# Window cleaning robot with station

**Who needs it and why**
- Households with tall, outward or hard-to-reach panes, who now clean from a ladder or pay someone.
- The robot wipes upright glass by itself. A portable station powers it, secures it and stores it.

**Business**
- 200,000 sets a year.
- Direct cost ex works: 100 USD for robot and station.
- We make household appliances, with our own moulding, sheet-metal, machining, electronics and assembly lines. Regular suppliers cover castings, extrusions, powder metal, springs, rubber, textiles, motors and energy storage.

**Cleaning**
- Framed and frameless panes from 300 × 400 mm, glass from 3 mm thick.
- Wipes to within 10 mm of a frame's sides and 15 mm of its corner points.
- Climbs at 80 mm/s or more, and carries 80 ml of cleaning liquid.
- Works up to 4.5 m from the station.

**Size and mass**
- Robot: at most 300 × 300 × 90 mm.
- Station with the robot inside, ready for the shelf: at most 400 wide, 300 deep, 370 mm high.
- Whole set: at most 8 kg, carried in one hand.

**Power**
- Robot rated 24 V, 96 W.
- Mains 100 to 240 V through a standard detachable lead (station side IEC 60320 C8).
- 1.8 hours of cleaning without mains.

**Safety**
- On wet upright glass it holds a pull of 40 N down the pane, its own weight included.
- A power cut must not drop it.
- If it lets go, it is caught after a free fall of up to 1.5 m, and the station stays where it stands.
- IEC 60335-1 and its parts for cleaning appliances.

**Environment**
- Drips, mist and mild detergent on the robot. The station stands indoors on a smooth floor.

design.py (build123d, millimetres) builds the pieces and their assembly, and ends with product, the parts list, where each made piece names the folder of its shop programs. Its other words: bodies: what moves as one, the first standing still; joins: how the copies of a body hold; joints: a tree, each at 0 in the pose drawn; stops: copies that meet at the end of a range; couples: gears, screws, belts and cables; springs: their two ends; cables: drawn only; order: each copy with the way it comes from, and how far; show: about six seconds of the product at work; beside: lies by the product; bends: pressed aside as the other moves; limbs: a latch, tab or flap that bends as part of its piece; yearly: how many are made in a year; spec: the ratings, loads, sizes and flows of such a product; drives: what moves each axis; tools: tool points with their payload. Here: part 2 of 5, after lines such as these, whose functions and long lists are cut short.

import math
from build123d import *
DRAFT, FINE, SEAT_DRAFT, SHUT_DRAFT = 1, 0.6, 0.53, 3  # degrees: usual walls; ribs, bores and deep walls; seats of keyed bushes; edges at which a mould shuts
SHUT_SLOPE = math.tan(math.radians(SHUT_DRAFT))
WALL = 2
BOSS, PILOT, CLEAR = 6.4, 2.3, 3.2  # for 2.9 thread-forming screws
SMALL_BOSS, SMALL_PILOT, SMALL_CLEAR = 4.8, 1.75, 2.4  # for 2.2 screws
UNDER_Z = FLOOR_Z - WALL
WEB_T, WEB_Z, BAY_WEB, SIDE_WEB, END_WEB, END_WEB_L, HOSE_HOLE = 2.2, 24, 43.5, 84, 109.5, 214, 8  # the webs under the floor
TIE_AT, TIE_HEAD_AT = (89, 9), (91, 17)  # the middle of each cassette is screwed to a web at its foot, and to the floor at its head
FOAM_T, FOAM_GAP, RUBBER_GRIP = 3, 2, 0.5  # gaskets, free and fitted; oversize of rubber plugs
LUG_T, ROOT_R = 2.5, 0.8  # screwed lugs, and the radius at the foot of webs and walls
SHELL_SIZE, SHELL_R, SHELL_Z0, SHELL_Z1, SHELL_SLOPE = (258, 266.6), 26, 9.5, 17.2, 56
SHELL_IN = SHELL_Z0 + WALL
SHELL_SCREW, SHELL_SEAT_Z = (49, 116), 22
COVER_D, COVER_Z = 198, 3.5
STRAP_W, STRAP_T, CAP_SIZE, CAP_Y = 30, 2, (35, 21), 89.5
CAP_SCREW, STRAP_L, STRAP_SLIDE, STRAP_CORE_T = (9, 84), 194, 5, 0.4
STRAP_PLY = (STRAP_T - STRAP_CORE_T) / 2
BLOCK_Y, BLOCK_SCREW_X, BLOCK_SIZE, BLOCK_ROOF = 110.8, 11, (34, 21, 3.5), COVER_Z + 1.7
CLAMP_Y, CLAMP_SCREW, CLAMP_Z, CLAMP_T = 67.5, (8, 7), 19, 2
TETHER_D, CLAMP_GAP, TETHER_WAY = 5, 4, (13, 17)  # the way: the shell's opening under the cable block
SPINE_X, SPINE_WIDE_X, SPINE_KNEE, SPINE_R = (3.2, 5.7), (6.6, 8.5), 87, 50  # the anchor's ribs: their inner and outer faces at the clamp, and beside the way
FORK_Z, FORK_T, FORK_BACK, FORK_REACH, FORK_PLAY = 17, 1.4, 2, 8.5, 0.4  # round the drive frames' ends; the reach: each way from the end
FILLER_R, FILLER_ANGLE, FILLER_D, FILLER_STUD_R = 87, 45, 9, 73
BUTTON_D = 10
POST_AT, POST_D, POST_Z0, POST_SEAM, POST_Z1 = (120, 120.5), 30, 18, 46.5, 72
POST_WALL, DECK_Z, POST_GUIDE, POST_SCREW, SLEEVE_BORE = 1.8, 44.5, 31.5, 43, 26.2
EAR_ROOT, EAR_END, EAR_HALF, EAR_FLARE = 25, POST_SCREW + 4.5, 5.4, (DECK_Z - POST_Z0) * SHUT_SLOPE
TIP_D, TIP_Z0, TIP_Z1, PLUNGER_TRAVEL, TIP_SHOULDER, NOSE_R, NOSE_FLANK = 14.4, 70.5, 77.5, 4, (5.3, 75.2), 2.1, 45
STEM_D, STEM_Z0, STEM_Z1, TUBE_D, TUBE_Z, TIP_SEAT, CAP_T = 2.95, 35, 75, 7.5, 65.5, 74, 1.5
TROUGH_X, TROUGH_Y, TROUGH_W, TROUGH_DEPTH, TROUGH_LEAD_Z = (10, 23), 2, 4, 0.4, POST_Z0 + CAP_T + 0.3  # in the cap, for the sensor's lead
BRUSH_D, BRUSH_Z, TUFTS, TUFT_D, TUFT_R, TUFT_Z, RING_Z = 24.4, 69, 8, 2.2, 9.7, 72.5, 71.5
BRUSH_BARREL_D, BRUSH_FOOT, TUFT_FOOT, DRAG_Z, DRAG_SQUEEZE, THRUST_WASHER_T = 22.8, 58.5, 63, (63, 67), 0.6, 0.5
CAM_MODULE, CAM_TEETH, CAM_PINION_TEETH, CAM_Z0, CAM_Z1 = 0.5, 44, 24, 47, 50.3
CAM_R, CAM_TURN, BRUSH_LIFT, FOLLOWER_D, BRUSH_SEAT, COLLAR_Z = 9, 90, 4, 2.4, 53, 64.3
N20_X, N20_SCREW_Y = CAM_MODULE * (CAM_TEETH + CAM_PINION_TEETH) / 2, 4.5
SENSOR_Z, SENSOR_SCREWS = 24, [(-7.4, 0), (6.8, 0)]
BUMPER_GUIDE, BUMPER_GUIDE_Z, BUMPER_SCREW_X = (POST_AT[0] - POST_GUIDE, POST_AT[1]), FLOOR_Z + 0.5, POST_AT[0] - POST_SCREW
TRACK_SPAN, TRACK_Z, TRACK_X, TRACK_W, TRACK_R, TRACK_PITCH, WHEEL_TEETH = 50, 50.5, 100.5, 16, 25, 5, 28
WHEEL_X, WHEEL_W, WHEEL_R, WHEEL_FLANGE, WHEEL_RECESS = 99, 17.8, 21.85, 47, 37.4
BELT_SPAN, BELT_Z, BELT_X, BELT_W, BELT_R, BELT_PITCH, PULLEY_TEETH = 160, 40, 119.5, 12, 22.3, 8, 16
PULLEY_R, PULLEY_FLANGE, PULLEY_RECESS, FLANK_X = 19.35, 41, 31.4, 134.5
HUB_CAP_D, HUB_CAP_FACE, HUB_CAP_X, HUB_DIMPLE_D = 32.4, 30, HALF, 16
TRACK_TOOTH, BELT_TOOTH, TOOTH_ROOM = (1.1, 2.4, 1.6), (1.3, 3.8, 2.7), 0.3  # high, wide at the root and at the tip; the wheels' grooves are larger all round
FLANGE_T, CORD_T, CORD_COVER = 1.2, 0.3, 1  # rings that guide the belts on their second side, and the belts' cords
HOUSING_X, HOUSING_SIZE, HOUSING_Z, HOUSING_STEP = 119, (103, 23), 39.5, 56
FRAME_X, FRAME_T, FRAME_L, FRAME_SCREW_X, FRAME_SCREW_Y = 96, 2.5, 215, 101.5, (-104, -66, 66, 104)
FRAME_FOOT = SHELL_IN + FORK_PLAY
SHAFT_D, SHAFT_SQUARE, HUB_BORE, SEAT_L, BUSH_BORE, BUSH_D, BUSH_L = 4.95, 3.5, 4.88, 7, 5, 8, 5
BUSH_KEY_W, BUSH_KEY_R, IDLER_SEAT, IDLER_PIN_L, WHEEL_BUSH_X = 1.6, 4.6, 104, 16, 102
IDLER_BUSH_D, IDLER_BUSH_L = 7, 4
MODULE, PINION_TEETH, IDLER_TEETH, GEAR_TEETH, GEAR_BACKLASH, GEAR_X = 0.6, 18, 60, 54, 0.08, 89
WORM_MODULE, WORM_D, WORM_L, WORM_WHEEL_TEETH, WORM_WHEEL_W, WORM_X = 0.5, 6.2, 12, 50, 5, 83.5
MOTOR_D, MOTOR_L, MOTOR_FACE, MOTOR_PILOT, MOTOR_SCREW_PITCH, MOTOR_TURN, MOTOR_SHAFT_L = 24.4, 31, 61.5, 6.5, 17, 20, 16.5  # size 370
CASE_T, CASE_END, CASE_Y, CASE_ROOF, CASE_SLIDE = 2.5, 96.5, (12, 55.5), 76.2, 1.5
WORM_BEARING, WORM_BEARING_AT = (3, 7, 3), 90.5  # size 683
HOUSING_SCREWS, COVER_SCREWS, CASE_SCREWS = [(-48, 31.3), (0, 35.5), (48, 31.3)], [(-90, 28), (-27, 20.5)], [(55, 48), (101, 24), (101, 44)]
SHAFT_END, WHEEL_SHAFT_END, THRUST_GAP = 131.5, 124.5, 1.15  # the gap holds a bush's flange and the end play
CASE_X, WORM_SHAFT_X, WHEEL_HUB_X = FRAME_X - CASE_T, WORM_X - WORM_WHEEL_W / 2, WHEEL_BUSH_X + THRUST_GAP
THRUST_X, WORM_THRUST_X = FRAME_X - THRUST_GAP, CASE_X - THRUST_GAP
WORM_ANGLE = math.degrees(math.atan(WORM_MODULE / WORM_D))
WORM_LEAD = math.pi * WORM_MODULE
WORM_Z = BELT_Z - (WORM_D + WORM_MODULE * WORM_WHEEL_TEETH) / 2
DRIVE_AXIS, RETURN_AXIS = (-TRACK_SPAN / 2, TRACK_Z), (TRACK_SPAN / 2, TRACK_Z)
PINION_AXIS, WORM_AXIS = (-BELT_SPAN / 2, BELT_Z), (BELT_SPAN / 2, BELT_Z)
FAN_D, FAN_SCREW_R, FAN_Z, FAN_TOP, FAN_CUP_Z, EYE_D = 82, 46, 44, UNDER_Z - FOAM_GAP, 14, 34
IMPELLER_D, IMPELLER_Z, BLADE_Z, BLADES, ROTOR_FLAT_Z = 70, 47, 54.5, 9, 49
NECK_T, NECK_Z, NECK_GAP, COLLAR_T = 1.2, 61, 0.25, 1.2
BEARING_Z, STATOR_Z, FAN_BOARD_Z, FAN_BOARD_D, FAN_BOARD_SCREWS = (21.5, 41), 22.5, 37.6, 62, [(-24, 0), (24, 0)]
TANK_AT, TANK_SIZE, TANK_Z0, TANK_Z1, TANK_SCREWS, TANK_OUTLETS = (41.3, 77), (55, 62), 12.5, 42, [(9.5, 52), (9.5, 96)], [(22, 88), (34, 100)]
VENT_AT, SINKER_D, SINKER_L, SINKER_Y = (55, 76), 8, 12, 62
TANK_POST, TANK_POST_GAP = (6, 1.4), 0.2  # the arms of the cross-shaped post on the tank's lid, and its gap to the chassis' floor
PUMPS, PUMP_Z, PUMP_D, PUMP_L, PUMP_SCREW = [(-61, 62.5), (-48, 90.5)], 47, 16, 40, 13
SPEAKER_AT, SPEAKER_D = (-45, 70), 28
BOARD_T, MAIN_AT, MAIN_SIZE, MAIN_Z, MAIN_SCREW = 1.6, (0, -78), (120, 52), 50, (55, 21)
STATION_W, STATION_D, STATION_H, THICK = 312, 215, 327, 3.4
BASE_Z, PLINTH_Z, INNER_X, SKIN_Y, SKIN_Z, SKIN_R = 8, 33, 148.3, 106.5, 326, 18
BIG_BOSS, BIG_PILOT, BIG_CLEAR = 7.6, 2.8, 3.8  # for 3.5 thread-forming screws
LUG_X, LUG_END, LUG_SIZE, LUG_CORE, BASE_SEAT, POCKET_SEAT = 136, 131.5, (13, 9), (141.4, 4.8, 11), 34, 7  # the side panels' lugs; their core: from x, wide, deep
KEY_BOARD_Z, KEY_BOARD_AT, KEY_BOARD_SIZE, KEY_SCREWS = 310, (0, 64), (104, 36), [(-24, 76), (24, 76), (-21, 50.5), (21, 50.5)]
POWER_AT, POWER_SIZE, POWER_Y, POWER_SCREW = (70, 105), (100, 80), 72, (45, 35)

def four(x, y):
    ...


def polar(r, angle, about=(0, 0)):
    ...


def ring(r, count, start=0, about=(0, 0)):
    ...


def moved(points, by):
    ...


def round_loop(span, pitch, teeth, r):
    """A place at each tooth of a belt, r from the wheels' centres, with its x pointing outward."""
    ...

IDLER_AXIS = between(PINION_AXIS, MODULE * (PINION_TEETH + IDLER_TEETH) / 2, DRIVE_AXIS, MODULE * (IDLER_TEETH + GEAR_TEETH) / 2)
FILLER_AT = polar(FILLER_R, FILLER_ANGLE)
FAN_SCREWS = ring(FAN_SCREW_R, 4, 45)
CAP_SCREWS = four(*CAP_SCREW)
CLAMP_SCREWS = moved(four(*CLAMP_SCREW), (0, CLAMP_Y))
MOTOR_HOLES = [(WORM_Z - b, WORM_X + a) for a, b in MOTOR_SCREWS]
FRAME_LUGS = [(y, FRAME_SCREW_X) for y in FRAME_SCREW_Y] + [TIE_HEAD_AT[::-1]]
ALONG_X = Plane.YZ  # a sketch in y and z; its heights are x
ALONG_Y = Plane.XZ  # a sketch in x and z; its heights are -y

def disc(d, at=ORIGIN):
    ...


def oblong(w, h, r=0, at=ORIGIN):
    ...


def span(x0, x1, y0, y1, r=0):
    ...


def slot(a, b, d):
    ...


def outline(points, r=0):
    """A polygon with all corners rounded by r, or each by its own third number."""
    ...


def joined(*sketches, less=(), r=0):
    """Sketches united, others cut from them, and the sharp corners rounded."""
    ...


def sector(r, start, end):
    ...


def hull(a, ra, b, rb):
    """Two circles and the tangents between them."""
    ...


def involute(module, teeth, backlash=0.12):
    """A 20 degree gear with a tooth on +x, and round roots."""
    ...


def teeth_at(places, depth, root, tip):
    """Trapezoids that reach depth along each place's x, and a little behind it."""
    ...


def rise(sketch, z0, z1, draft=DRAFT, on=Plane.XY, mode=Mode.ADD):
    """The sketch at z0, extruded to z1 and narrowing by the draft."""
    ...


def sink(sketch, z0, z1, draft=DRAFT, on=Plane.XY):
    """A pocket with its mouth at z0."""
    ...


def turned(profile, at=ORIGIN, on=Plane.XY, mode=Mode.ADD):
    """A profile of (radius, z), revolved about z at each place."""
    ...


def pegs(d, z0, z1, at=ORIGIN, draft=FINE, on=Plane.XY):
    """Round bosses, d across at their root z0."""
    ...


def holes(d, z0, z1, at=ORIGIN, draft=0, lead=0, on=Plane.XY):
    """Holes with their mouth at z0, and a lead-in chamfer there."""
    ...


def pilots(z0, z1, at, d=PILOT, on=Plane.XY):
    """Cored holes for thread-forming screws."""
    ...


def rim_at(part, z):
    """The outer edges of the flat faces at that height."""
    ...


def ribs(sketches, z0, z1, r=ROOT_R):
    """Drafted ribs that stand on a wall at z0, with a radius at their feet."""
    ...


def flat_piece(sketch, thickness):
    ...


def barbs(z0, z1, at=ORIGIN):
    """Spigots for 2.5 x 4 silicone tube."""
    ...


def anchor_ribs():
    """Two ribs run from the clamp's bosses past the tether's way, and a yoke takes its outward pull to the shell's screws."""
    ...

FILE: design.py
def fork(side):
    """It takes the far end of a drive frame between its leaning cheeks, and hands it the tether's pull."""
    middle, end, gap = side * (FRAME_X + FRAME_T / 2), -FRAME_L / 2 - FORK_PLAY, FRAME_T + 2 * FORK_PLAY
    with BuildPart() as part:
        for s in (1, -1):
            rise(span(middle + s * gap / 2, middle + s * (gap / 2 + FORK_T), end + FORK_REACH, end - FORK_REACH), SHELL_IN, FORK_Z, SHUT_DRAFT)
        rise(oblong(gap + FORK_T, FORK_BACK, 0, [(middle, end - FORK_BACK / 2)]), SHELL_IN, FORK_Z, FINE)
    return part.part


def make_top_shell():
    w, h = SHELL_SIZE
    inset, load_path = WALL / math.cos(math.radians(SHELL_SLOPE)), [anchor_ribs(), fork(1), fork(-1)]
    with BuildPart() as shell:
        rise(oblong(w, h, SHELL_R), SHELL_Z1 - 1, SHELL_Z0, SHELL_SLOPE)
        fillet(rim_at(shell, SHELL_Z0), 6)
        rise(oblong(w, h, SHELL_R), SHELL_Z1 - 1, SHELL_Z1, 0)
        sink(oblong(w - 2 * inset + 3, h - 2 * inset + 3, SHELL_R - inset + 1.5), SHELL_Z1, SHELL_IN, SHELL_SLOPE)
        sink(oblong(30, 188, 0, [(-132, 0), (132, 0)]), SHELL_Z1, 15, 30)  # room for the belts
        # Ring that centres the round cover, and the bosses inside
        turned([(COVER_D / 2 - 3.6, SHELL_Z0), (COVER_D / 2 - 2.2, SHELL_Z0), (COVER_D / 2 - 2.4, SHELL_Z0 - 1.2), (COVER_D / 2 - 3.5, SHELL_Z0 - 1.2)])
        sink(oblong(20, 20, 0, [FILLER_AT]), SHELL_Z0 - 2, SHELL_Z0, 0)
        # Ribs and forks carry a fall from the four bosses of the tether's anchor to the body, and two cross ribs pinch its jacket
        add(load_path)
        rise(oblong(sum(SPINE_X), 1.6, 0, [(0, CLAMP_Y + d * CLAMP_SCREW[1]) for d in (0, 1)]), SHELL_IN, CLAMP_Z - CLAMP_GAP)
        pegs(4, SHELL_IN, SHELL_Z1, four(POST_AT[0] - 17, POST_AT[1] - 2))  # they keep the posts' caps in
        for seat, at in ((SHELL_SEAT_Z, four(*SHELL_SCREW)), (TANK_Z1 - WALL, TANK_SCREWS), (CLAMP_Z, CLAMP_SCREWS)):
            pegs(BOSS, SHELL_IN, seat, at)
            pilots(seat, max(seat - 24, SHELL_IN - 0.6), at)
        pegs(SPEAKER_D + 3, SHELL_IN, SHELL_IN + 2.5, [SPEAKER_AT])
        holes(SPEAKER_D + 0.2, SHELL_IN + 2.5, SHELL_IN, [SPEAKER_AT], lead=0.3)
        # Openings under the round cover and the cable block: exhaust, sound, filler neck, button and cable
        holes(70, SHELL_IN, SHELL_Z0)
        holes(3, SHELL_IN, SHELL_Z0, ring(7, 6, 0, SPEAKER_AT))
        holes(12.6, SHELL_IN, SHELL_Z0, [FILLER_AT])
        holes(BUTTON_D + 1, SHELL_IN, SHELL_Z0, [(0, -CAP_Y)])
        sink(oblong(*TETHER_WAY, 2, [(0, BLOCK_Y)]), SHELL_IN, SHELL_Z0, 0)  # the tether's plug passes
        holes(CLEAR, SHELL_IN, SHELL_Z0, CAP_SCREWS)
        holes(SMALL_CLEAR, SHELL_IN, SHELL_Z0, ring(BLOCK_SCREW_X, 2, 0, (0, BLOCK_Y)))
    return shell.part


def make_round_cover():
    r = COVER_D / 2
    with BuildPart() as cover:
        turned([(0, COVER_Z), (r - 3, COVER_Z), (r - 0.2, COVER_Z + 2), (r, SHELL_Z0), (r - 2, SHELL_Z0), (r - 2.2, COVER_Z + 3), (r - 3.7, COVER_Z + WALL), (0, COVER_Z + WALL)])
        sink(oblong(14, 16, 0, [(s * 95, y) for s in (1, -1) for y in (-20, 0, 20)]), SHELL_Z0, SHELL_Z0 - 2.4, 10)  # exhaust slits
        holes(BOSS + 0.2, COVER_Z, COVER_Z + WALL, CAP_SCREWS)
        holes(BUTTON_D + 1, COVER_Z, COVER_Z + WALL, [(0, -CAP_Y)])
        holes(FILLER_D + RUBBER_GRIP + 0.3, COVER_Z, COVER_Z + WALL, [FILLER_AT])
        holes(4, COVER_Z, COVER_Z + WALL, [polar(FILLER_STUD_R, FILLER_ANGLE)])
    return cover.part


def strap_outline(w):
    """Slots for the caps' bosses, and one for the button, let both ends slide in when a hand lifts the middle."""
    slots = [slot((x, y), (x, y + math.copysign(STRAP_SLIDE, y)), BOSS + 0.2) for x, y in CAP_SCREWS]
    return joined(oblong(w, STRAP_L, 2), less=[*slots, slot((0, -CAP_Y), (0, -STRAP_L), BUTTON_D - 3.6)])


def make_strap():  # one of two plies, which are laminated to the core
    return flat_piece(strap_outline(STRAP_W), STRAP_PLY)


def make_strap_core():  # spring steel: it carries the pull, and lays the strap flat again
    return flat_piece(strap_outline(STRAP_W - 2), STRAP_CORE_T)


def strap_cap(button):
    bosses = [(s * CAP_SCREW[0], CAP_SCREW[1] - CAP_Y) for s in (-1, 1)]
    with BuildPart() as cap:
        rise(oblong(*CAP_SIZE, 2), COVER_Z, 0, 3)
        fillet(rim_at(cap, 0), 0.8)
        sink(span(-STRAP_W / 2 - 0.3, STRAP_W / 2 + 0.3, -15, 8, 1), COVER_Z, COVER_Z - STRAP_T, 0)
        pegs(BOSS - 0.2, COVER_Z - STRAP_T, SHELL_Z0, bosses)
        pilots(SHELL_Z0, 1.2, bosses)
        if button:
            holes(BUTTON_D + 0.1, 0, 0.45)
            holes(6.2, 0.45, COVER_Z - STRAP_T)
    return cap.part


def make_strap_cap():
    return strap_cap(False)


def make_button_cap():
    return strap_cap(True)


def make_cable_block():
    bosses = ring(BLOCK_SCREW_X, 2)
    with BuildPart() as block:
        rise(oblong(*BLOCK_SIZE), SHELL_Z0, COVER_Z, SHUT_DRAFT)
        fillet(rim_at(block, COVER_Z), 1.2)
        sink(oblong(CAP_SIZE[0] - 4.4, CAP_SIZE[1] - 3.4, 1.8), SHELL_Z0, BLOCK_ROOF, SHUT_DRAFT)
        fillet(rim_at(block, BLOCK_ROOF), ROOT_R)
        pegs(SMALL_BOSS, BLOCK_ROOF, SHELL_Z0, bosses)
        pilots(SHELL_Z0, COVER_Z + 0.9, bosses, SMALL_PILOT)
        sink(slot((0, 0), (0, 14), 8), COVER_Z - 1, SHELL_Z0 + 0.1, 0)
    return block.part


def make_cable_boot():
    """Lines the mouth of the cable block."""
    with BuildPart() as boot:
        rise(joined(slot((0, 0), (0, 14), 7.95), less=[slot((0, 0), (0, 14), TETHER_D + 0.6), span(-6, 6, 10.2, 20)]), COVER_Z, COVER_Z + 2.5, 0)
    return boot.part


def make_cable_clamp():  # squeezes the cable by a fifth; the aramid member is tied through its eye, so that four screws share a fall
    x, y = CLAMP_SCREW
    return flat_piece(joined(oblong(2 * x + 10, 2 * y + 10, 3), less=[disc(CLEAR, four(x, y)), disc(4, [(0, -y + 1)])]), CLAMP_T)


# ---------------------------------------------------------------- Robot: spray
def make_tank():  # 80 ml
    w, h = TANK_SIZE
    with BuildPart() as tank:
        rise(oblong(w, h, 6, [TANK_AT]), TANK_Z1, TANK_Z0, FINE)
        rise(joined(*(slot((x, y), (18, y), 8) for x, y in TANK_SCREWS)), TANK_Z1, TANK_Z1 - WALL, 0)
        sink(oblong(w - 3.2, h - 3.2, 4.4, [TANK_AT]), TANK_Z1, TANK_Z0 + 1.6, FINE)
        fillet(rim_at(tank, TANK_Z0 + 1.6), ROOT_R)
        fillet(rim_at(tank, TANK_Z0), ROOT_R + 1.6)
        pegs(12.2, TANK_Z0, COVER_Z + WALL + 0.2, [FILLER_AT])
        holes(FILLER_D, COVER_Z + WALL + 0.2, TANK_Z0 + 1.6, [FILLER_AT], FINE, 0.4)
        holes(CLEAR, TANK_Z1, TANK_Z1 - WALL, TANK_SCREWS)
    return tank.part


def make_tank_lid():
    w, h = TANK_SIZE
    with BuildPart() as lid:
        rise(oblong(w, h, 6, [TANK_AT]), TANK_Z1, TANK_Z1 + 1.6, 0)
        rise(joined(oblong(w - 3.4, h - 3.4, 4.3, [TANK_AT]), less=[oblong(w - 6, h - 6, 3, [TANK_AT])]), TANK_Z1, TANK_Z1 - 1.5, 0)
        barbs(TANK_Z1 + 1.6, TANK_Z1 + 5.5, TANK_OUTLETS)
        barbs(TANK_Z1, TANK_Z1 - 6, TANK_OUTLETS)  # for the pickup hoses
        holes(1, TANK_Z1 + 5.5, TANK_Z1 - 6, TANK_OUTLETS)
        holes(2, TANK_Z1 + 1.6, TANK_Z1, [VENT_AT])  # under a membrane, which lets air in and no water out
        # In line with the filler neck, a post bears on the chassis when the plug is pushed in
        rise(joined(oblong(*TANK_POST, 0, [FILLER_AT]), oblong(*TANK_POST[::-1], 0, [FILLER_AT])), TANK_Z1 + 1.6, UNDER_Z - TANK_POST_GAP, FINE)
    return lid.part


def make_filler_plug():
    """Its own x runs out from the middle of the round cover."""
    stopper, stud, r = [(FILLER_R, 0)], [(FILLER_STUD_R, 0)], (FILLER_D + RUBBER_GRIP) / 2
    with BuildPart() as plug:
        rise(joined(span(66, 103, -10.5, 10.5, 7), span(80, 103, -10.5, 10.5, 1.5)), COVER_Z, 1, 0)
        turned([(0, COVER_Z), (r, COVER_Z), (r, 6), (r - 0.04, 10.4), (r - 0.6, 11), (0, 11)], stopper)
        pegs(4 + RUBBER_GRIP, COVER_Z, COVER_Z + 3, stud, 0)
        holes(14, 1, 1.8, stopper, 20)
        holes(5.4, 1.8, 8.5, stopper, 2)
        holes(7, 1, 1.8, stud, 20)
    return plug.part

def make_pump_strap():
    """Its own z runs along the pump."""
    r = PUMP_D / 2
    with BuildPart() as strap:
        rise(joined(disc(PUMP_D + 3.2), span(-PUMP_SCREW - 4, PUMP_SCREW + 4, -2, 0), less=[disc(PUMP_D - RUBBER_GRIP), span(-20, 20, 0, r + 3)]), -5, 5, 0)
        holes(CLEAR, 0, 2, [(-PUMP_SCREW, 0), (PUMP_SCREW, 0)], on=ALONG_Y)
    return strap.part


# ---------------------------------------------------------------- Robot: fan
def fan_flange():
    return joined(disc(FAN_D), *(slot(polar(38, a), polar(FAN_SCREW_R, a), 8) for a in (45, 135, 225, 315)), less=[disc(CLEAR, FAN_SCREWS)])


def make_fan_housing():
    with BuildPart() as housing:
        rise(fan_flange(), FAN_Z, FAN_Z + WALL, 0)
        pegs(FAN_D, FAN_Z + WALL, FAN_TOP, draft=DRAFT)
        holes(FAN_D - 3.6, FAN_Z, FAN_TOP - 1.5, draft=DRAFT, lead=0.3)
        fillet(rim_at(housing, FAN_TOP - 1.5), ROOT_R)
        # A labyrinth reaches over the shroud's neck, outside and inside: 1.2 l/s leak back to the eye
        outer, inner, top = EYE_D / 2 + NECK_GAP, EYE_D / 2 - NECK_T - NECK_GAP, NECK_Z + NECK_GAP + 0.15
        holes(2 * outer + COLLAR_T, FAN_TOP, FAN_TOP - 1.5)
        turned([(outer + 0.04, FAN_TOP - 1.5), (outer + COLLAR_T + 0.1, FAN_TOP - 1.5), (outer + COLLAR_T + 0.1, FAN_TOP), (outer + COLLAR_T, top + COLLAR_T), (inner - COLLAR_T + 0.5, top + COLLAR_T),
                (inner - COLLAR_T, top + 0.6), (inner - COLLAR_T + 0.1, FAN_TOP - 1), (inner - 0.05, FAN_TOP - 1), (inner + 0.03, top), (outer - 0.05, top)])
    return housing.part


def make_fan_gasket():
    return flat_piece(joined(disc(80), less=[disc(69)]), FOAM_T)


def make_fan_bracket():
    low, high = BEARING_Z
    with BuildPart() as bracket:
        rise(fan_flange(), FAN_Z - WALL, FAN_Z, 0)
        turned([(37.8, FAN_Z), (39.1, FAN_Z), (39, FAN_Z + 1), (37.9, FAN_Z + 1)])  # centres the housing
        sink(joined(*(sector(37, a + 5, a + 40) for a in range(0, 360, 45)), less=[disc(64)], r=1), FAN_Z, FAN_Z - WALL, 0)
        # Bearing tube, with a shoulder for the stator and one for each bearing
        turned([(0, high + 4), (6.5, high + 4), (7.2, FAN_Z - WALL), (7, STATOR_Z + 10), (6.2, STATOR_Z + 10), (6.1, low), (0, low)])
        holes(8.96, high + 4, high, lead=0.3)
        holes(9.04, low, low + 4, lead=0.3)  # this bearing comes on the rotor, and is bonded in
        holes(7.6, low + 4, high, draft=FINE)
        pegs(BOSS, FAN_Z - WALL, FAN_BOARD_Z, FAN_BOARD_SCREWS)
        pilots(FAN_BOARD_Z, FAN_Z, FAN_BOARD_SCREWS)
    return bracket.part


def make_fan_cup():
    top = FAN_Z - WALL
    with BuildPart() as cup:
        rise(fan_flange(), top - WALL, top, 0)
        pegs(FAN_D, top - WALL, FAN_CUP_Z, draft=SHUT_DRAFT)
        holes(FAN_D - 3.4, top, FAN_CUP_Z + 1.7, draft=SHUT_DRAFT)
        sink(joined(*(sector(34, a + 5, a + 40) for a in range(0, 360, 45)), less=[disc(36)], r=1), FAN_CUP_Z, FAN_CUP_Z + 1.7, 0)
        sink(oblong(4.6, 12, 0, [(0, -FAN_D / 2)]), top, FAN_CUP_Z + 5.8, DRAFT)  # cable notch
    return cup.part


def make_exhaust_foam():
    return flat_piece(joined(disc(74), less=[disc(34)]), 4)


def make_impeller():
    with BuildPart() as impeller:
        turned([(0, BEARING_Z[1] + 4), (2.8, BEARING_Z[1] + 4), (2.9, 45.6), (4.4, 45.6), (4.5, IMPELLER_Z), (IMPELLER_D / 2, IMPELLER_Z), (IMPELLER_D / 2, IMPELLER_Z + 1.5), (7, IMPELLER_Z + 1.5), (4.6, 50), (4, 55), (0, 55)])
        with BuildSketch(mode=Mode.PRIVATE) as blade:
            SlotArc(Edge.make_three_point_arc(polar(16, 0), polar(25, 32), polar(34, 55)), 1.3)
        rooted = ribs([blade.sketch], IMPELLER_Z + 1.5, BLADE_Z, 0.6)[0] & rod((IMPELLER_D - 0.2, IMPELLER_Z, BLADE_Z + 1))
        add([Rot(0, 0, 360 * k / BLADES) * rooted for k in range(BLADES)])
        holes(4.04, BEARING_Z[1] + 4, ROTOR_FLAT_Z, lead=0.3)
        sink(joined(disc(4.04), less=[span(1.52, 3, -2, 2)]), ROTOR_FLAT_Z, 53.5, 0)  # the shaft's flat drives it; it is bonded, then balanced
    return impeller.part


def make_impeller_shroud():
    r, lip = EYE_D / 2, IMPELLER_D / 2 - 0.3  # the lip centres it on the blades' tips for welding
    with BuildPart() as shroud:
        turned([(lip, BLADE_Z), (lip + 0.1, BLADE_Z - 0.7), (lip + 1.2, BLADE_Z - 0.7), (lip + 1.2, BLADE_Z + 1.3), (r + 0.7, BLADE_Z + 1.3), (r, BLADE_Z + 2), (r - 0.05, NECK_Z), (r - NECK_T, NECK_Z), (r - NECK_T + 0.06, BLADE_Z + 1), (r - 0.3, BLADE_Z)])
    return shroud.part


# ---------------------------------------------------------------- Robot: corners
def post_outline(inset=0):
    return joined(disc(POST_D - 2 * inset), span(0, 26 - inset, inset - 8.7, 8.7 - inset, 3 - inset), r=1 + inset)


def make_post_body():
    guide, boss, motor_screws = [(POST_GUIDE, 0)], [(POST_SCREW, 0)], [(N20_X, -N20_SCREW_Y), (N20_X, N20_SCREW_Y)]
    with BuildPart() as body:
        rise(post_outline(), POST_Z0, POST_SEAM, FINE)
        sink(post_outline(POST_WALL), POST_Z0, DECK_Z, FINE)
        sink(post_outline(POST_WALL - 0.5), POST_Z0, POST_Z0 + CAP_T, 0)  # the cap's seat
        # Ear, spigot, plunger guide and the seat of the brush motor
        rise(span(EAR_ROOT - 0.5, EAR_END, -EAR_HALF, EAR_HALF), DECK_Z, POST_SEAM, 0)
        loft([Pos(0, 0, z) * span(EAR_ROOT, x, -half, half).face() for z, x, half in ((DECK_Z, 26.5, EAR_HALF), (POST_Z0, 26.2, EAR_HALF + EAR_FLARE))])
        for s in (1, -1):
            rise(span(EAR_ROOT, EAR_END - 0.2, s * 3.4, s * (EAR_HALF - 0.2)), DECK_Z, DECK_Z - 10, FINE)
        rise(joined(disc(SLEEVE_BORE - 0.15), less=[disc(24), span(0, 20, -7.5, 7.5)]), POST_SEAM, POST_SEAM + 3, FINE)
        pegs(11, POST_SEAM, CAM_Z0 - 0.05)
        pegs(TUBE_D, POST_SEAM, TUBE_Z)
        holes(STEM_D + 0.55, DECK_Z, TUBE_Z, draft=SEAT_DRAFT, lead=0.3)  # narrows to 0.15 of play under the tip
        holes(4.2, DECK_Z, POST_SEAM, [(N20_X, 0)])
        holes(3.5, POST_SEAM, POST_SEAM - 1, motor_screws)
        holes(1.8, DECK_Z, POST_SEAM, motor_screws)
        sink(span(22, 30, -3.5, 3.5), POST_Z0, POST_Z0 + 7, 3)  # cable notch
        # The ear is screwed under a lug of the end panel; its guide passes through that lug, and slides in a slot of the floor
        pegs(8, DECK_Z, DECK_Z - 7, boss)
        pilots(POST_SEAM, DECK_Z - 7, boss)
        pegs(BOSS, POST_SEAM, BUMPER_GUIDE_Z, guide)
        pilots(BUMPER_GUIDE_Z, BUMPER_GUIDE_Z - 10, guide)
        holes(2.8, DECK_Z, BUMPER_GUIDE_Z - 11.5, guide, FINE)
    return body.part


def pinion_window():
    with BuildPart() as room:
        rise(span(8, POST_D / 2 + 1, -7.5, 7.5), POST_SEAM, 52, SHUT_DRAFT)
    return room.part


def make_post_sleeve():
    window = pinion_window()
    with BuildPart() as sleeve:
        pegs(POST_D, POST_SEAM, POST_Z1)
        fillet(rim_at(sleeve, POST_Z1), 0.4)
        holes(SLEEVE_BORE, POST_SEAM, POST_Z1, draft=FINE, lead=0.3)
        add(window, mode=Mode.SUBTRACT)  # lets the pinion in
    return sleeve.part


def make_post_cap():  # pressed in, and levered out at the cable notch to clean the sensor
    with BuildPart() as cap:
        rise(post_outline(POST_WALL - 0.54), POST_Z0, POST_Z0 + CAP_T, 0)
        # The sensor's lead passes under the brush motor in this trough
        sink(span(*TROUGH_X, TROUGH_Y - TROUGH_W / 2, TROUGH_Y + TROUGH_W / 2, 1), POST_Z0 + CAP_T, POST_Z0 + CAP_T - TROUGH_DEPTH, 30)
        pegs(SMALL_BOSS, POST_Z0 + CAP_T, SENSOR_Z, SENSOR_SCREWS)
        pilots(SENSOR_Z, POST_Z0 + 0.6, SENSOR_SCREWS, SMALL_PILOT)
    return cap.part


def make_plunger_tip():
    """A cone with a round shoulder and a raised nose. Only the nose passes the glass, and the edge of a pane pushes it in by its flank."""
    r, hub, shoulder = TIP_D / 2, TUBE_Z + PLUNGER_TRAVEL, TIP_SHOULDER[1] + 0.2
    root = NOSE_R + (TIP_Z1 - shoulder) / math.tan(math.radians(NOSE_FLANK))
    with BuildPart() as tip:
        outside = [(r, TIP_Z0), (r - 0.05, RING_Z + 0.3, 1.5), (*TIP_SHOULDER, 1.6), (root, shoulder), (NOSE_R, TIP_Z1, 0.5), (1.4, TIP_Z1), (1.1, TIP_Z1 - 0.8), (0, TIP_Z1 - 0.8)]
        turned([*outside, (0, hub), (2.65, hub), (2.75, TIP_SEAT), (4, TIP_SEAT), (r - 1.5, TIP_Z0)])
        holes(STEM_D - 0.07, hub, STEM_Z1, lead=0.3)
    return tip.part


def stem_profile():
    r = STEM_D / 2
    return [(0, STEM_Z0), (r - 0.3, STEM_Z0), (r, STEM_Z0 + 0.3), (r, DECK_Z - 1.2), (2.5, DECK_Z - 1.2), (2.5, DECK_Z), (r, DECK_Z), (r, STEM_Z1 - 0.3), (r - 0.3, STEM_Z1), (0, STEM_Z1)]


def make_plunger_stem():  # its tail stands 1 mm clear of the light beam, and 1 mm through it on the glass
    with BuildPart() as stem:
        turned(stem_profile())
    return stem.part


def make_brush_cam():
    """A gear with two quarter-turn ramps on its face, each between two stops."""
    reach = math.degrees(math.asin(FOLLOWER_D / 2 / CAM_R))
    height = lambda a: CAM_Z1 + 0.6 + BRUSH_LIFT * a / CAM_TURN
    with BuildPart() as cam:
        rise(involute(CAM_MODULE, CAM_TEETH, 0.08), CAM_Z0, CAM_Z1, 0)
        for turn in (0, 180):
            steps = [-reach + (CAM_TURN + 2 * reach) * k / 6 for k in range(7)]
            loft([Rot(0, 0, turn + a) * Plane.XZ.location * span(CAM_R - 1.3, CAM_R + 1.1, CAM_Z1 - 1, height(a)).face() for a in steps])
            stop = joined(sector(CAM_R + 1.3, turn + CAM_TURN + reach, turn + 180 - reach), less=[disc(2 * CAM_R - 3)])
            rise(stop, CAM_Z1 - 1, height(CAM_TURN) + 2.6, 0)
        holes(TUBE_D + 0.2, CAM_Z0, CAM_Z1, lead=0.3)
    return cam.part


def make_brush_pinion():
    with BuildPart() as pinion:
        rise(involute(CAM_MODULE, CAM_PINION_TEETH, 0.08), CAM_Z0, CAM_Z0 + 4, 0)
        sink(joined(disc(2.96), less=[span(-2, 2, 0.98, 2)]), CAM_Z0, CAM_Z0 + 4, 0)  # D-shaft of an N20 gearmotor
    return pinion.part


def make_brush_ring():
    r, barrel, nose = BRUSH_D / 2, BRUSH_BARREL_D / 2, FOLLOWER_D / 2
    centre = CAM_Z1 + 0.6 + nose * math.hypot(1, BRUSH_LIFT / (CAM_R * math.radians(CAM_TURN)))
    with BuildPart() as brush:
        # The drag ring rubs on the barrel; the inner cup seats the return spring; two noses ride on the cam
        turned([(TUBE_D / 2 + 0.1, 51.3), (6.9, 51.3), (7.05, BRUSH_FOOT), (barrel - 0.05, BRUSH_FOOT), (barrel + 0.05, BRUSH_Z - 1.4), (r - 0.02, BRUSH_Z - 1.4), (r, BRUSH_Z), (7.9, BRUSH_Z),
                (7.8, BRUSH_FOOT + 2), (5.9, BRUSH_FOOT + 2), (5.75, BRUSH_SEAT), (TUBE_D / 2 + 0.1, BRUSH_SEAT)])
        pegs(FOLLOWER_D + 0.16, BRUSH_FOOT, centre, ring(CAM_R, 2), math.degrees(math.atan(0.08 / (BRUSH_FOOT - centre))))
        with Locations([(x, y, centre) for x, y in ring(CAM_R, 2)]):
            Sphere(nose)
        holes(TUFT_D, BRUSH_Z, TUFT_FOOT, ring(TUFT_R, TUFTS))
    return brush.part


def make_spring_collar():  # wedged on the taper of the plunger's guide, and pulled off to change the brush
    grip = lambda z: (TUBE_D / 2 - (z - POST_SEAM) * math.tan(math.radians(FINE)) - 0.04, z)
    with BuildPart() as collar:
        turned([grip(TUBE_Z - 3), (4.55, TUBE_Z - 3), (4.6, COLLAR_Z), (5.5, COLLAR_Z), (5.5, TUBE_Z), grip(TUBE_Z)])
    return collar.part


# ---------------------------------------------------------------- Robot: track cassette
def bush_seats(z0, z1, at, draft=0):
    """Each has a groove for the bush's key. The hub that runs against the flange keeps the bush in."""
    holes(BUSH_D + 2 * abs(z1 - z0) * math.tan(math.radians(draft)), z0, z1, at, draft, 0.3)
    sink(oblong(BUSH_KEY_R + 0.2, BUSH_KEY_W + 0.2, 0, moved(at, (BUSH_KEY_R / 2 + 0.1, 0))), z0, z1, draft)


def hub_bore(z0, z1):
    """A seat for a knurled shaft at z0, and a drafted relief on to z1."""
    step = z0 + math.copysign(SEAT_L, z1 - z0)
    holes(HUB_BORE, z0, step, lead=0.3)
    holes(SHAFT_D + 0.45, z1, step, draft=FINE)


def pulley_tube(z0, root, at, draft=0):
    """The bearing tube of a belt pulley, from the plate whose faces are z0 and root."""
    pegs(12.4, root, HOUSING_X - 1, [at])
    holes(BUSH_D - 0.6, z0, HOUSING_X - 1, [at], FINE)
    bush_seats(z0, z0 + BUSH_L + 0.3, [at], draft)
    bush_seats(HOUSING_X - 1, HOUSING_X - 1.3 - BUSH_L, [at], draft)


def slots(at, d):
    """Oblong holes along the belt, in which the worm case slides."""
    return joined(*(slot((x - CASE_SLIDE, y), (x + CASE_SLIDE, y), d) for x, y in at))


def make_drive_frame():
    out, wheels, tie = FRAME_X + FRAME_T, [DRIVE_AXIS, RETURN_AXIS], [(TIE_AT[1], WEB_Z - LUG_T / 2)]
    with BuildPart() as frame:
        rise(joined(span(-FRAME_L / 2, FRAME_L / 2, FRAME_FOOT, UNDER_Z, 0.6), hull(IDLER_AXIS, 20, DRIVE_AXIS, 18.5)), FRAME_X, out, 0)
        # Bearing tube of the pinion, the way for that of the worm case, and seats of the wheel bushes
        pulley_tube(FRAME_X, out, PINION_AXIS)
        sink(slots([WORM_AXIS], 12.6), FRAME_X, out, 0)
        pegs(12, out, WHEEL_BUSH_X, wheels)
        bush_seats(WHEEL_BUSH_X, FRAME_X, wheels)
        # Idler pin, posts of the belt housing, and bosses of gear cover and worm case
        pegs(8, out, IDLER_SEAT + WALL, [IDLER_AXIS])
        pegs(8, FRAME_X, THRUST_X + 0.15, [IDLER_AXIS])
        holes(3.96, THRUST_X + 0.15, IDLER_SEAT, [IDLER_AXIS], lead=0.3)
        pegs(9, out, HOUSING_X, HOUSING_SCREWS)
        holes(6.4, FRAME_X, HOUSING_X - WALL, HOUSING_SCREWS, FINE)
        holes(CLEAR, HOUSING_X, FRAME_X, HOUSING_SCREWS)
        pegs(BOSS, out, out + 7, COVER_SCREWS + CASE_SCREWS)
        pilots(FRAME_X, out + 7, COVER_SCREWS + CASE_SCREWS)
        # Five lugs under the floor, and one at the foot that keeps the cassette from tipping
        rise(oblong(6.6, 9, 0, [(y, UNDER_Z - 4.5) for y in FRAME_SCREW_Y]), out, FRAME_SCREW_X + 3.2, FINE)
        rise(oblong(6.6, 9, 0, [(TIE_HEAD_AT[1], UNDER_Z - 4.5)]), FRAME_X, TIE_HEAD_AT[0] - 3.2, FINE)
        holes(3.4, out, TIE_HEAD_AT[0] + 3, [(TIE_HEAD_AT[1], UNDER_Z - 4.5)], DRAFT)
        pilots(-UNDER_Z, -UNDER_Z + 8, FRAME_LUGS, on=ALONG_Y)
        rise(oblong(18, LUG_T + 0.15, 0, tie), FRAME_X, TIE_AT[0] - 4, FINE)
        for s in (1, -1):
            rise(oblong(1.8, 8, 0, moved(tie, (s * 7, -3.5))), FRAME_X, TIE_AT[0] - 3, FINE)
        holes(CLEAR, -WEB_Z - 1, LUG_T + 1 - WEB_Z, [TIE_AT[::-1]], on=ALONG_Y)
        rise(oblong(FRAME_L - 20, 1.8, 0, [(0, 15.8)]), out, out + 8)
    return frame.part


def make_gear_cover():
    radii = [MODULE * (teeth / 2 + 1) + 0.4 for teeth in (PINION_TEETH, IDLER_TEETH, GEAR_TEETH)]
    room = lambda more: joined(hull(PINION_AXIS, radii[0] + more, IDLER_AXIS, radii[1] + more), hull(IDLER_AXIS, radii[1] + more, DRIVE_AXIS, radii[2] + more))
    with BuildPart() as cover:
        rise(room(1.3), FRAME_X, GEAR_X - 2.4, FINE)
        rise(joined(slot(COVER_SCREWS[0], PINION_AXIS, 8), slot(COVER_SCREWS[1], (-36, 33), 8)), FRAME_X, FRAME_X - WALL, 0)
        sink(room(0), FRAME_X, GEAR_X - 0.8, FINE)
        fillet(rim_at(cover, GEAR_X - 0.8), ROOT_R)
        pegs(8, GEAR_X - 0.8, GEAR_X - 0.2, [IDLER_AXIS])
        holes(4.1, GEAR_X - 0.2, IDLER_SEAT - IDLER_PIN_L - 0.2, [IDLER_AXIS], lead=0.3)  # shuts the pin in
        holes(CLEAR, FRAME_X, FRAME_X - WALL, COVER_SCREWS)
    return cover.part


def case_outline():
    """The worm case's plate with its three slotted ears."""
    ears = [slot((x + math.copysign(CASE_SLIDE, x - WORM_AXIS[0]), y), (WORM_AXIS[0], y), 7) for x, y in CASE_SCREWS]
    return joined(span(MOTOR_FACE, CASE_END, *CASE_Y, 2), *ears, less=[slots(CASE_SCREWS, CLEAR)])


def make_worm_case():
    """One piece holds the motor, the worm's ball bearing and the wheel's bushes. It is pushed outward with 30 N to tension the belt, and screwed down."""
    (_, outer, wide), top = WORM_BEARING, WORM_X - 4
    groove = [(WORM_BEARING_AT + wide / 2, WORM_Z)]
    with BuildPart() as case:
        rise(case_outline(), CASE_X, FRAME_X, 0)
        pulley_tube(CASE_X, FRAME_X, WORM_AXIS, SEAT_DRAFT)
        # The motor's wall, and a rib from there to the bearing's saddle
        rise(span(MOTOR_FACE - 1, MOTOR_FACE + CASE_T + 0.1, CASE_Y[0] + 1.6, WORM_Z + MOTOR_D / 2), CASE_X, CASE_ROOF + 0.1, FINE)
        sink(span(MOTOR_FACE - 2, MOTOR_FACE, 0, WORM_Z + MOTOR_D / 2 + 1), CASE_X, CASE_ROOF, 0)
        holes(MOTOR_PILOT, MOTOR_FACE, MOTOR_FACE + CASE_T + 1, [(WORM_Z, WORM_X)], lead=0.3, on=ALONG_X)
        holes(CLEAR, MOTOR_FACE, MOTOR_FACE + CASE_T + 1, MOTOR_HOLES, on=ALONG_X)
        rise(span(MOTOR_FACE + 1, WORM_BEARING_AT, WORM_Z - 0.9, WORM_Z + 0.9), CASE_X, WORM_X + 5)
        # The saddle's lips take the worm's thrust, either way
        rise(oblong(wide + 2.8, outer + 3, 0, groove), CASE_X, top, FINE)
        sink(oblong(2.2, outer - 1, 0.5, groove), FRAME_X, WORM_X + outer / 2 + 2)
        sink(slot((WORM_Z, WORM_X), (WORM_Z, top), outer + 0.02), WORM_BEARING_AT - 0.02, WORM_BEARING_AT + wide + 0.02, 0, ALONG_X)
        sink(slot((WORM_Z, WORM_X), (WORM_Z, top), 5.4), WORM_BEARING_AT - 2, WORM_BEARING_AT + wide + 2, 0, ALONG_X)
    return case.part


def from_cover_end(x):
    """Side view of the room between the worm cover's leaning end and that x."""
    top = CASE_ROOF - 1.6
    return outline([(MOTOR_FACE + 0.1, CASE_X), (MOTOR_FACE + 0.1 + (CASE_X - top) * SHUT_SLOPE, top), (x, top), (x, CASE_X)])


def make_worm_cover():  # holds the grease; its finger keeps the ball bearing in the saddle
    (_, outer, wide), (low, high) = WORM_BEARING, CASE_Y
    with BuildPart() as cover:
        rise(span(MOTOR_FACE + 0.1, CASE_END, low, high, 2), CASE_X, CASE_ROOF - 1.6, FINE)
        sink(from_cover_end(MOTOR_FACE - 5), 0, -60, 0, ALONG_Y)
        rise(joined(case_outline(), less=[span(MOTOR_FACE + 0.6, CASE_END - 0.5, 0, 60), span(0, 70, 0, 43), span(MOTOR_FACE, 120, 0, 18), span(MOTOR_FACE, 120, 52, 60)]), CASE_X, CASE_X - WALL, 0)
        sink(span(MOTOR_FACE + 2.2, CASE_END - 1.4, low + 1.4, high - 1.4, 0.6), CASE_X, CASE_ROOF, FINE)
        sink(span(50, MOTOR_FACE + CASE_T + 1, low + 1.4, WORM_Z + MOTOR_D / 2 + 0.2), CASE_X, CASE_ROOF, FINE)  # mouth for the motor's wall
        rise(oblong(wide - 0.4, 5, 0, [(WORM_BEARING_AT + wide / 2, WORM_Z)]), CASE_ROOF, WORM_X - outer / 2)
    return cover.part


def make_belt_housing():
    (w, h), wheels = HOUSING_SIZE, [DRIVE_AXIS, RETURN_AXIS]
    step = FLANK_X - 4
    with BuildPart() as housing:
        rise(oblong(w, h, 1.2, [(0, HOUSING_Z)]), HOUSING_X, FLANK_X, FINE)
        rise(span(-48, 48, HOUSING_Z, HOUSING_STEP + 1, 1.2), HOUSING_X, step, FINE)
        sink(oblong(w - 3.2, h - 3.2, 0.6, [(0, HOUSING_Z)]), HOUSING_X, FLANK_X - 1.6, FINE)
        sink(span(-46.4, 46.4, HOUSING_Z, HOUSING_STEP - 0.6, 0.6), HOUSING_X, step - 1.6, FINE)
        # Bush seats and screw bosses
        pegs(12.6, step - 0.8, HOUSING_X + 0.2, wheels)
        rise(joined(disc(12.7, wheels), less=[disc(BUSH_D - 1, wheels), span(-w, w, HOUSING_Z + h / 2 - 1, HOUSING_STEP + 5)]), FLANK_X - 0.8, step - 0.8, FINE)
        sink(joined(disc(BUSH_D - 1, wheels), less=[span(-w, w, HOUSING_Z + h / 2 - 1.8, HOUSING_STEP + 5)]), step - 1.6, step - 0.8, 0)
        holes(BUSH_D - 0.6, HOUSING_X + 0.2, step - 1.6, wheels, FINE)
        bush_seats(HOUSING_X + 0.2, HOUSING_X + 0.3 + BUSH_L, wheels, SEAT_DRAFT)
        pegs(6, FLANK_X - 0.8, HOUSING_X, HOUSING_SCREWS)
        pilots(HOUSING_X, FLANK_X - 1.6, HOUSING_SCREWS)
        # Drain window, in its frame
        rise(span(34, 44.5, 24.5, 29.4), HOUSING_X, FLANK_X - 2.5, FINE)
        rise(span(34.6, 46, 29, 38.9), FLANK_X - 0.8, HOUSING_X, FINE)
        sink(span(36, 42.6, 26.2, 37.5, 0.8), FLANK_X, HOUSING_X, FINE)
    return housing.part


def make_belt_shoe():
    """Lies over the edge of the housing's step, just under the teeth of the belt's upper run, which its ramps lift if they sag."""
    top = [(14, 0.3), (11, 0.9), (-11, 0.9), (-14, 0.3)]
    with BuildPart() as shoe:
        rise(outline([(-14, -4.5), (14, -4.5), *top]), 0, 1, 0)
        rise(outline([(-14, -0.05), (14, -0.05), *top]), 0, -3, 0)
    return shoe.part


def cord(between_wheels, pitch, teeth, width):
    """The endless aramid cords of a belt, on its pitch line. They stand in the mould, and the rubber is pressed through them."""
    ends, d = [(-between_wheels / 2, 0), (between_wheels / 2, 0)], pitch * teeth / math.pi
    return flat_piece(joined(slot(*ends, d + CORD_T), less=[slot(*ends, d - CORD_T)]), width - CORD_COVER)


def make_track_cord():
    return cord(TRACK_SPAN, TRACK_PITCH, WHEEL_TEETH, TRACK_W)


def make_belt_cord():
    return cord(BELT_SPAN, BELT_PITCH, PULLEY_TEETH, BELT_W)


def make_track(corded=True):
    inside, outside = (round_loop(TRACK_SPAN, TRACK_PITCH, WHEEL_TEETH, r) for r in (WHEEL_R, TRACK_R))
    band = joined(slot((-TRACK_SPAN / 2, 0), (TRACK_SPAN / 2, 0), 2 * TRACK_R), less=[slot((-TRACK_SPAN / 2, 0), (TRACK_SPAN / 2, 0), 2 * WHEEL_R)])
    with BuildPart() as track:
        rise(joined(band, teeth_at(inside, -TRACK_TOOTH[0], *TRACK_TOOTH[1:]), less=[teeth_at(outside, -0.7, 0.9, 0.3)]), 0, TRACK_W, 0)  # T5 teeth inside, sipes outside
        if corded:
            add(make_track_cord(), mode=Mode.SUBTRACT)
    return track.part


def make_drive_belt(corded=True):
    inside, outside = (round_loop(BELT_SPAN, BELT_PITCH, PULLEY_TEETH, r) for r in (PULLEY_R, BELT_R))
    band = joined(slot((-BELT_SPAN / 2, 0), (BELT_SPAN / 2, 0), 2 * BELT_R), less=[slot((-BELT_SPAN / 2, 0), (BELT_SPAN / 2, 0), 2 * PULLEY_R)])
    with BuildPart() as belt:
        rise(joined(band, teeth_at(inside, -BELT_TOOTH[0], *BELT_TOOTH[1:]), teeth_at(outside, 1.4, 4.6, 3.4)), 0, BELT_W, 0)  # teeth inside, ribs outside
        if corded:
            add(make_belt_cord(), mode=Mode.SUBTRACT)
    return belt.part


def grooves(r, count, tooth):
    """A wheel's grooves for the teeth of a belt, with room for the draft and for play."""
    high, root, tip = tooth
    return teeth_at([Rot(0, 0, 360 * k / count) * Pos(r, 0) for k in range(count)], -high - TOOTH_ROOM, root + 2 * TOOTH_ROOM, tip + 1.5 * TOOTH_ROOM)


def make_track_wheel():
    end, hub, recess = WHEEL_X + WHEEL_W, HOUSING_X + 0.2 - THRUST_GAP, WHEEL_RECESS / 2
    with BuildPart() as wheel:
        pegs(WHEEL_FLANGE, WHEEL_X, WHEEL_X + 1.3, draft=0)
        pegs(2 * WHEEL_R, WHEEL_X + 1.3, end)
        sink(grooves(WHEEL_R, WHEEL_TEETH, TRACK_TOOTH), end, WHEEL_X + 1.3, FINE)
        # Cored from both sides, round its hub
        pegs(11, end, hub)
        turned([(0, WHEEL_X), (recess, WHEEL_X), (recess - 0.15, WHEEL_X + 8.5, 1), (5, WHEEL_X + 8.5, 1), (4.95, WHEEL_HUB_X), (0, WHEEL_HUB_X)], mode=Mode.SUBTRACT)
        turned([(4.9, hub), (recess + 0.5, hub), (recess + 0.5, end), (recess, end - 0.5), (recess - 0.1, WHEEL_X + 10.5, 1), (5, WHEEL_X + 10.5, 1)], mode=Mode.SUBTRACT)
        hub_bore(WHEEL_HUB_X, hub)
    return wheel.part


def flange_ring(d, recess):
    """Its spigot centres it in a wheel's recess, where it is welded once the belt is on."""
    r = recess / 2
    with BuildPart() as flange:
        turned([(r - 1.4, FLANGE_T), (d / 2, FLANGE_T), (d / 2, 0.3), (d / 2 - 1.5, 0), (r - 0.03, 0, 0.6), (r - 0.08, -2.6), (r - 0.4, -3), (r - 1.3, -3)])
    return flange.part


def make_wheel_flange():
    return flange_ring(WHEEL_FLANGE, WHEEL_RECESS)


def make_pulley_flange():
    return flange_ring(PULLEY_FLANGE, PULLEY_RECESS)


def make_belt_pulley():
    foot, flange, rim, cap, recess, dimple = HOUSING_X + 0.15, BELT_X + BELT_W + 0.2, PULLEY_FLANGE / 2, HUB_CAP_D / 2, PULLEY_RECESS / 2, HUB_DIMPLE_D / 2
    lip, trough, roof = flange + 1.1, flange + 0.5, HUB_CAP_X - 2.6
    with BuildPart() as pulley:
        pegs(2 * PULLEY_R, flange, foot)
        sink(grooves(PULLEY_R, PULLEY_TEETH, BELT_TOOTH), foot, flange, FINE)
        # Flange, and a conical hub cap that rises from a trough, with its dimple
        turned([(0, flange), (rim, flange), (rim, lip, 0.3), (cap + 1.6, lip), (cap + 1.6, HUB_CAP_X + 1), (0, HUB_CAP_X + 1)])
        turned([(0, HUB_CAP_X - 1.4), (1.6, HUB_CAP_X - 1.4), (2.2, HUB_CAP_X - 1.1), (dimple - 1, HUB_CAP_X - 1.1, 0.8), (dimple, HUB_CAP_X), (HUB_CAP_FACE / 2, HUB_CAP_X, 0.6), (cap, trough), (cap + 0.8, trough),
                (cap + 1.6, lip), (rim, HUB_CAP_X + 2), (0, HUB_CAP_X + 2)], mode=Mode.SUBTRACT)
        # Cored round its hub
        turned([(4.4, foot), (recess + 0.5, foot), (recess, foot + 0.5), (recess - 0.17, trough - 2), (HUB_CAP_FACE / 2 - 1, roof, 0.8), (4.55, roof, 0.8)], mode=Mode.SUBTRACT)
        holes(SHAFT_D + 0.45, HOUSING_X + 0.15, SHAFT_END - SEAT_L, draft=FINE)
        holes(HUB_BORE, SHAFT_END - SEAT_L, SHAFT_END, lead=0.3)
    return pulley.part


SOCKET = SHAFT_SQUARE - 0.02

def spur_gear(teeth, bore):
    """Sintered steel, impregnated with oil: the pinion's teeth bear 75 MPa at the motor's current limit. Its face runs against a bush's flange."""
    root = MODULE * (teeth / 2 - 1.25)
    lightening = [disc(root - 9, ring((root + 4) / 2, 6))] if root > 12 else []
    with BuildPart() as gear:
        rise(involute(MODULE, teeth, GEAR_BACKLASH), GEAR_X, THRUST_X, 0)
        sink(joined(bore, *lightening), GEAR_X, THRUST_X, 0)
    return gear.part


def make_pinion():
    return spur_gear(PINION_TEETH, oblong(SOCKET, SOCKET))


def make_idler_gear():  # a bronze bush is pressed in, and runs on the hardened pin at 36 rpm
    return spur_gear(IDLER_TEETH, disc(IDLER_BUSH_D - 0.04))


def make_track_gear():
    return spur_gear(GEAR_TEETH, oblong(SOCKET, SOCKET))


WORM_WHEEL_HUB, WORM_BACKLASH = 9, 0.05
WORM_WHEEL_LEAD = math.pi * WORM_MODULE * WORM_WHEEL_TEETH / math.tan(math.radians(WORM_ANGLE))


def make_worm_wheel():  # bronze, with right-hand teeth at the worm's lead angle; it runs in grease
    twist = 360 * WORM_WHEEL_W / WORM_WHEEL_LEAD
    with BuildPart() as wheel:
        teeth = Pos(0, 0, WORM_SHAFT_X) * Rot(0, 0, -twist / 2) * involute(WORM_MODULE, WORM_WHEEL_TEETH, WORM_BACKLASH)
        add(Solid.extrude_linear_with_rotation(teeth, (0, 0, WORM_SHAFT_X), (0, 0, WORM_WHEEL_W), twist))
        pegs(WORM_WHEEL_HUB, WORM_SHAFT_X + WORM_WHEEL_W, WORM_THRUST_X, draft=0)
        sink(oblong(SOCKET, SOCKET), WORM_SHAFT_X, WORM_THRUST_X, 0)
    return wheel.part


WORM_SHIFT = 0.1  # the whole thread lies this much deeper, so that it runs free on centres that are moulded
WORM_TIP_R, WORM_ROOT_R, WORM_ROOT_W, WORM_BORE = WORM_D / 2 + WORM_MODULE - WORM_SHIFT, WORM_D / 2 - 1.25 * WORM_MODULE - WORM_SHIFT, 0.35, 2
WORM_RELIEF, WORM_HUB, WORM_NECK_D, WORM_BORE_L, SET_SCREW_D, MOTOR_SHAFT_D = 3, 4, 4.2, 12.5, 2, 1.98
WORM_FOOT, WORM_SHOULDER = -WORM_L / 2 - WORM_RELIEF - WORM_HUB, WORM_BEARING_AT - WORM_AXIS[0]
WORM_END, WORM_JOURNAL_D, SET_SCREW_Z = WORM_SHOULDER + WORM_BEARING[2], WORM_BEARING[0] + 0.005, WORM_FOOT + WORM_HUB / 2


def make_worm():  # one right-hand start, lead angle 4.6 degrees: it locks itself; its set screw and the motor's screws have locking patches
    top, relief, neck, journal = WORM_TIP_R + 0.1, WORM_ROOT_R - 0.05, WORM_NECK_D / 2, WORM_JOURNAL_D / 2
    wide = WORM_ROOT_W / 2 + (top - WORM_ROOT_R) * math.tan(math.radians(20))
    with BuildPart() as worm:
        turned([(0, -WORM_L / 2), (WORM_TIP_R, -WORM_L / 2), (WORM_TIP_R, WORM_L / 2), (0, WORM_L / 2)])
        gap = Plane.XZ.location * outline([(WORM_ROOT_R, -WORM_ROOT_W / 2), (top, -wide), (top, wide), (WORM_ROOT_R, WORM_ROOT_W / 2)]).face()
        turn = sweep(gap, Edge.make_helix(WORM_LEAD, WORM_LEAD, WORM_D / 2), is_frenet=True, mode=Mode.PRIVATE)
        for k in range(-5, 5):
            add(Pos(0, 0, k * WORM_LEAD) * turn, mode=Mode.SUBTRACT)
        # Neck and journal of the ball bearing
        turned([(0, WORM_L / 2), (neck, WORM_L / 2), (neck, WORM_SHOULDER), (journal, WORM_SHOULDER), (journal, WORM_END - 0.3), (journal - 0.3, WORM_END), (0, WORM_END)])
        # Relief, and the hub with its tapped cross hole
        turned([(0, -WORM_L / 2), (relief, -WORM_L / 2), (relief, WORM_FOOT + WORM_HUB), (WORM_TIP_R, WORM_FOOT + WORM_HUB), (WORM_TIP_R, WORM_FOOT), (0, WORM_FOOT)])
        holes(WORM_BORE, WORM_FOOT, WORM_FOOT + WORM_BORE_L, lead=0.3)
        holes(SET_SCREW_D, top, -top, [(0, SET_SCREW_Z)], on=ALONG_Y)
    return worm.part


# Shafts: length, and that of the square end, which lies at the top
SHAFTS = {"worm": (SHAFT_END - WORM_SHAFT_X, WORM_THRUST_X - WORM_SHAFT_X), "pinion": (SHAFT_END - GEAR_X, THRUST_X - GEAR_X), "wheel": (WHEEL_SHAFT_END - GEAR_X, THRUST_X - GEAR_X)}


def shaft(kind):  # the square drives a metal gear; the round part is knurled where a plastic hub is pressed on
    (length, square), r = SHAFTS[kind], SHAFT_D / 2
    with BuildPart() as part:
        turned([(0, 0), (r - 0.4, 0), (r, 0.4), (r, length - square), (0, length - square)])
        rise(oblong(SHAFT_SQUARE, SHAFT_SQUARE), length - square, length, 0)
        turned([(r, length - 0.9), (r, length), (r - 0.9, length)], mode=Mode.SUBTRACT)
    return part.part


def make_worm_shaft():
    return shaft("worm")


def make_pinion_shaft():
    return shaft("pinion")


def make_wheel_shaft():
    return shaft("wheel")


BUSH_R, BUSH_FLANGE = BUSH_D / 2 + 0.045, 11


def make_bush():
    with BuildPart() as bush:
        turned([(BUSH_BORE / 2, 1), (BUSH_FLANGE / 2, 1), (BUSH_FLANGE / 2, 0), (BUSH_R, 0), (BUSH_R, -BUSH_L), (BUSH_BORE / 2, -BUSH_L)])
        rise(span(BUSH_R - 0.5, BUSH_KEY_R, -BUSH_KEY_W / 2, BUSH_KEY_W / 2), 0, -BUSH_L, 0)
    return bush.part


# ---------------------------------------------------------------- Boards
def board(sketch, screws, d=3.2):
    return flat_piece(joined(sketch, less=[disc(d, screws)]), BOARD_T)


def make_main_board():
    return board(oblong(*MAIN_SIZE, 3), four(*MAIN_SCREW))


def make_fan_board():
    return board(joined(disc(FAN_BOARD_D), less=[disc(16)]), FAN_BOARD_SCREWS)


SENSOR_BOARD = [(-11.5, -4), (-6, -10.5), (5, -10.5), (10.5, -5.5), (10.5, 5.5), (5, 10.5), (-6, 10.5), (-11.5, 4)]


def make_corner_board():
    return board(outline(SENSOR_BOARD), SENSOR_SCREWS, SMALL_CLEAR)


def make_power_board():
    return board(oblong(*POWER_SIZE, 3), four(*POWER_SCREW))


def make_key_board():
    return board(oblong(*KEY_BOARD_SIZE, 3, [KEY_BOARD_AT]), KEY_SCREWS)


# ---------------------------------------------------------------- Station: body
def prongs(w, h, at, y0, y):
    """Drafted forks that stand back from y0; they measure w by h at the screw, at y."""
    more = 2 * (y - y0) * math.tan(math.radians(FINE))
    rise(oblong(w + more, h + more, 0, at), -y0, -y - 4.5, FINE, ALONG_Y)
    sink(oblong(BIG_CLEAR + 0.25, 8, 0, at), -y - 4.5, BIG_CLEAR / 2 - y, DRAFT, ALONG_Y)


def both_sides(values):
    return [(s * LUG_X, value) for s in (1, -1) for value in values]


def tub(inset):
    with BuildPart() as solid:
        rise(oblong(STATION_W - 2 * inset, STATION_D - 2 * inset), PLINTH_Z, BASE_Z + inset)
        fillet(solid.edges().group_by(Axis.Z)[0].filter_by(Axis.Y), 14 - inset)
        fillet([e for e in solid.edges() if abs(e.center().Y) > STATION_D / 2 - inset - 1 and e.center().Z < PLINTH_Z - 1], 1.5 if inset else 3)
    return solid.part
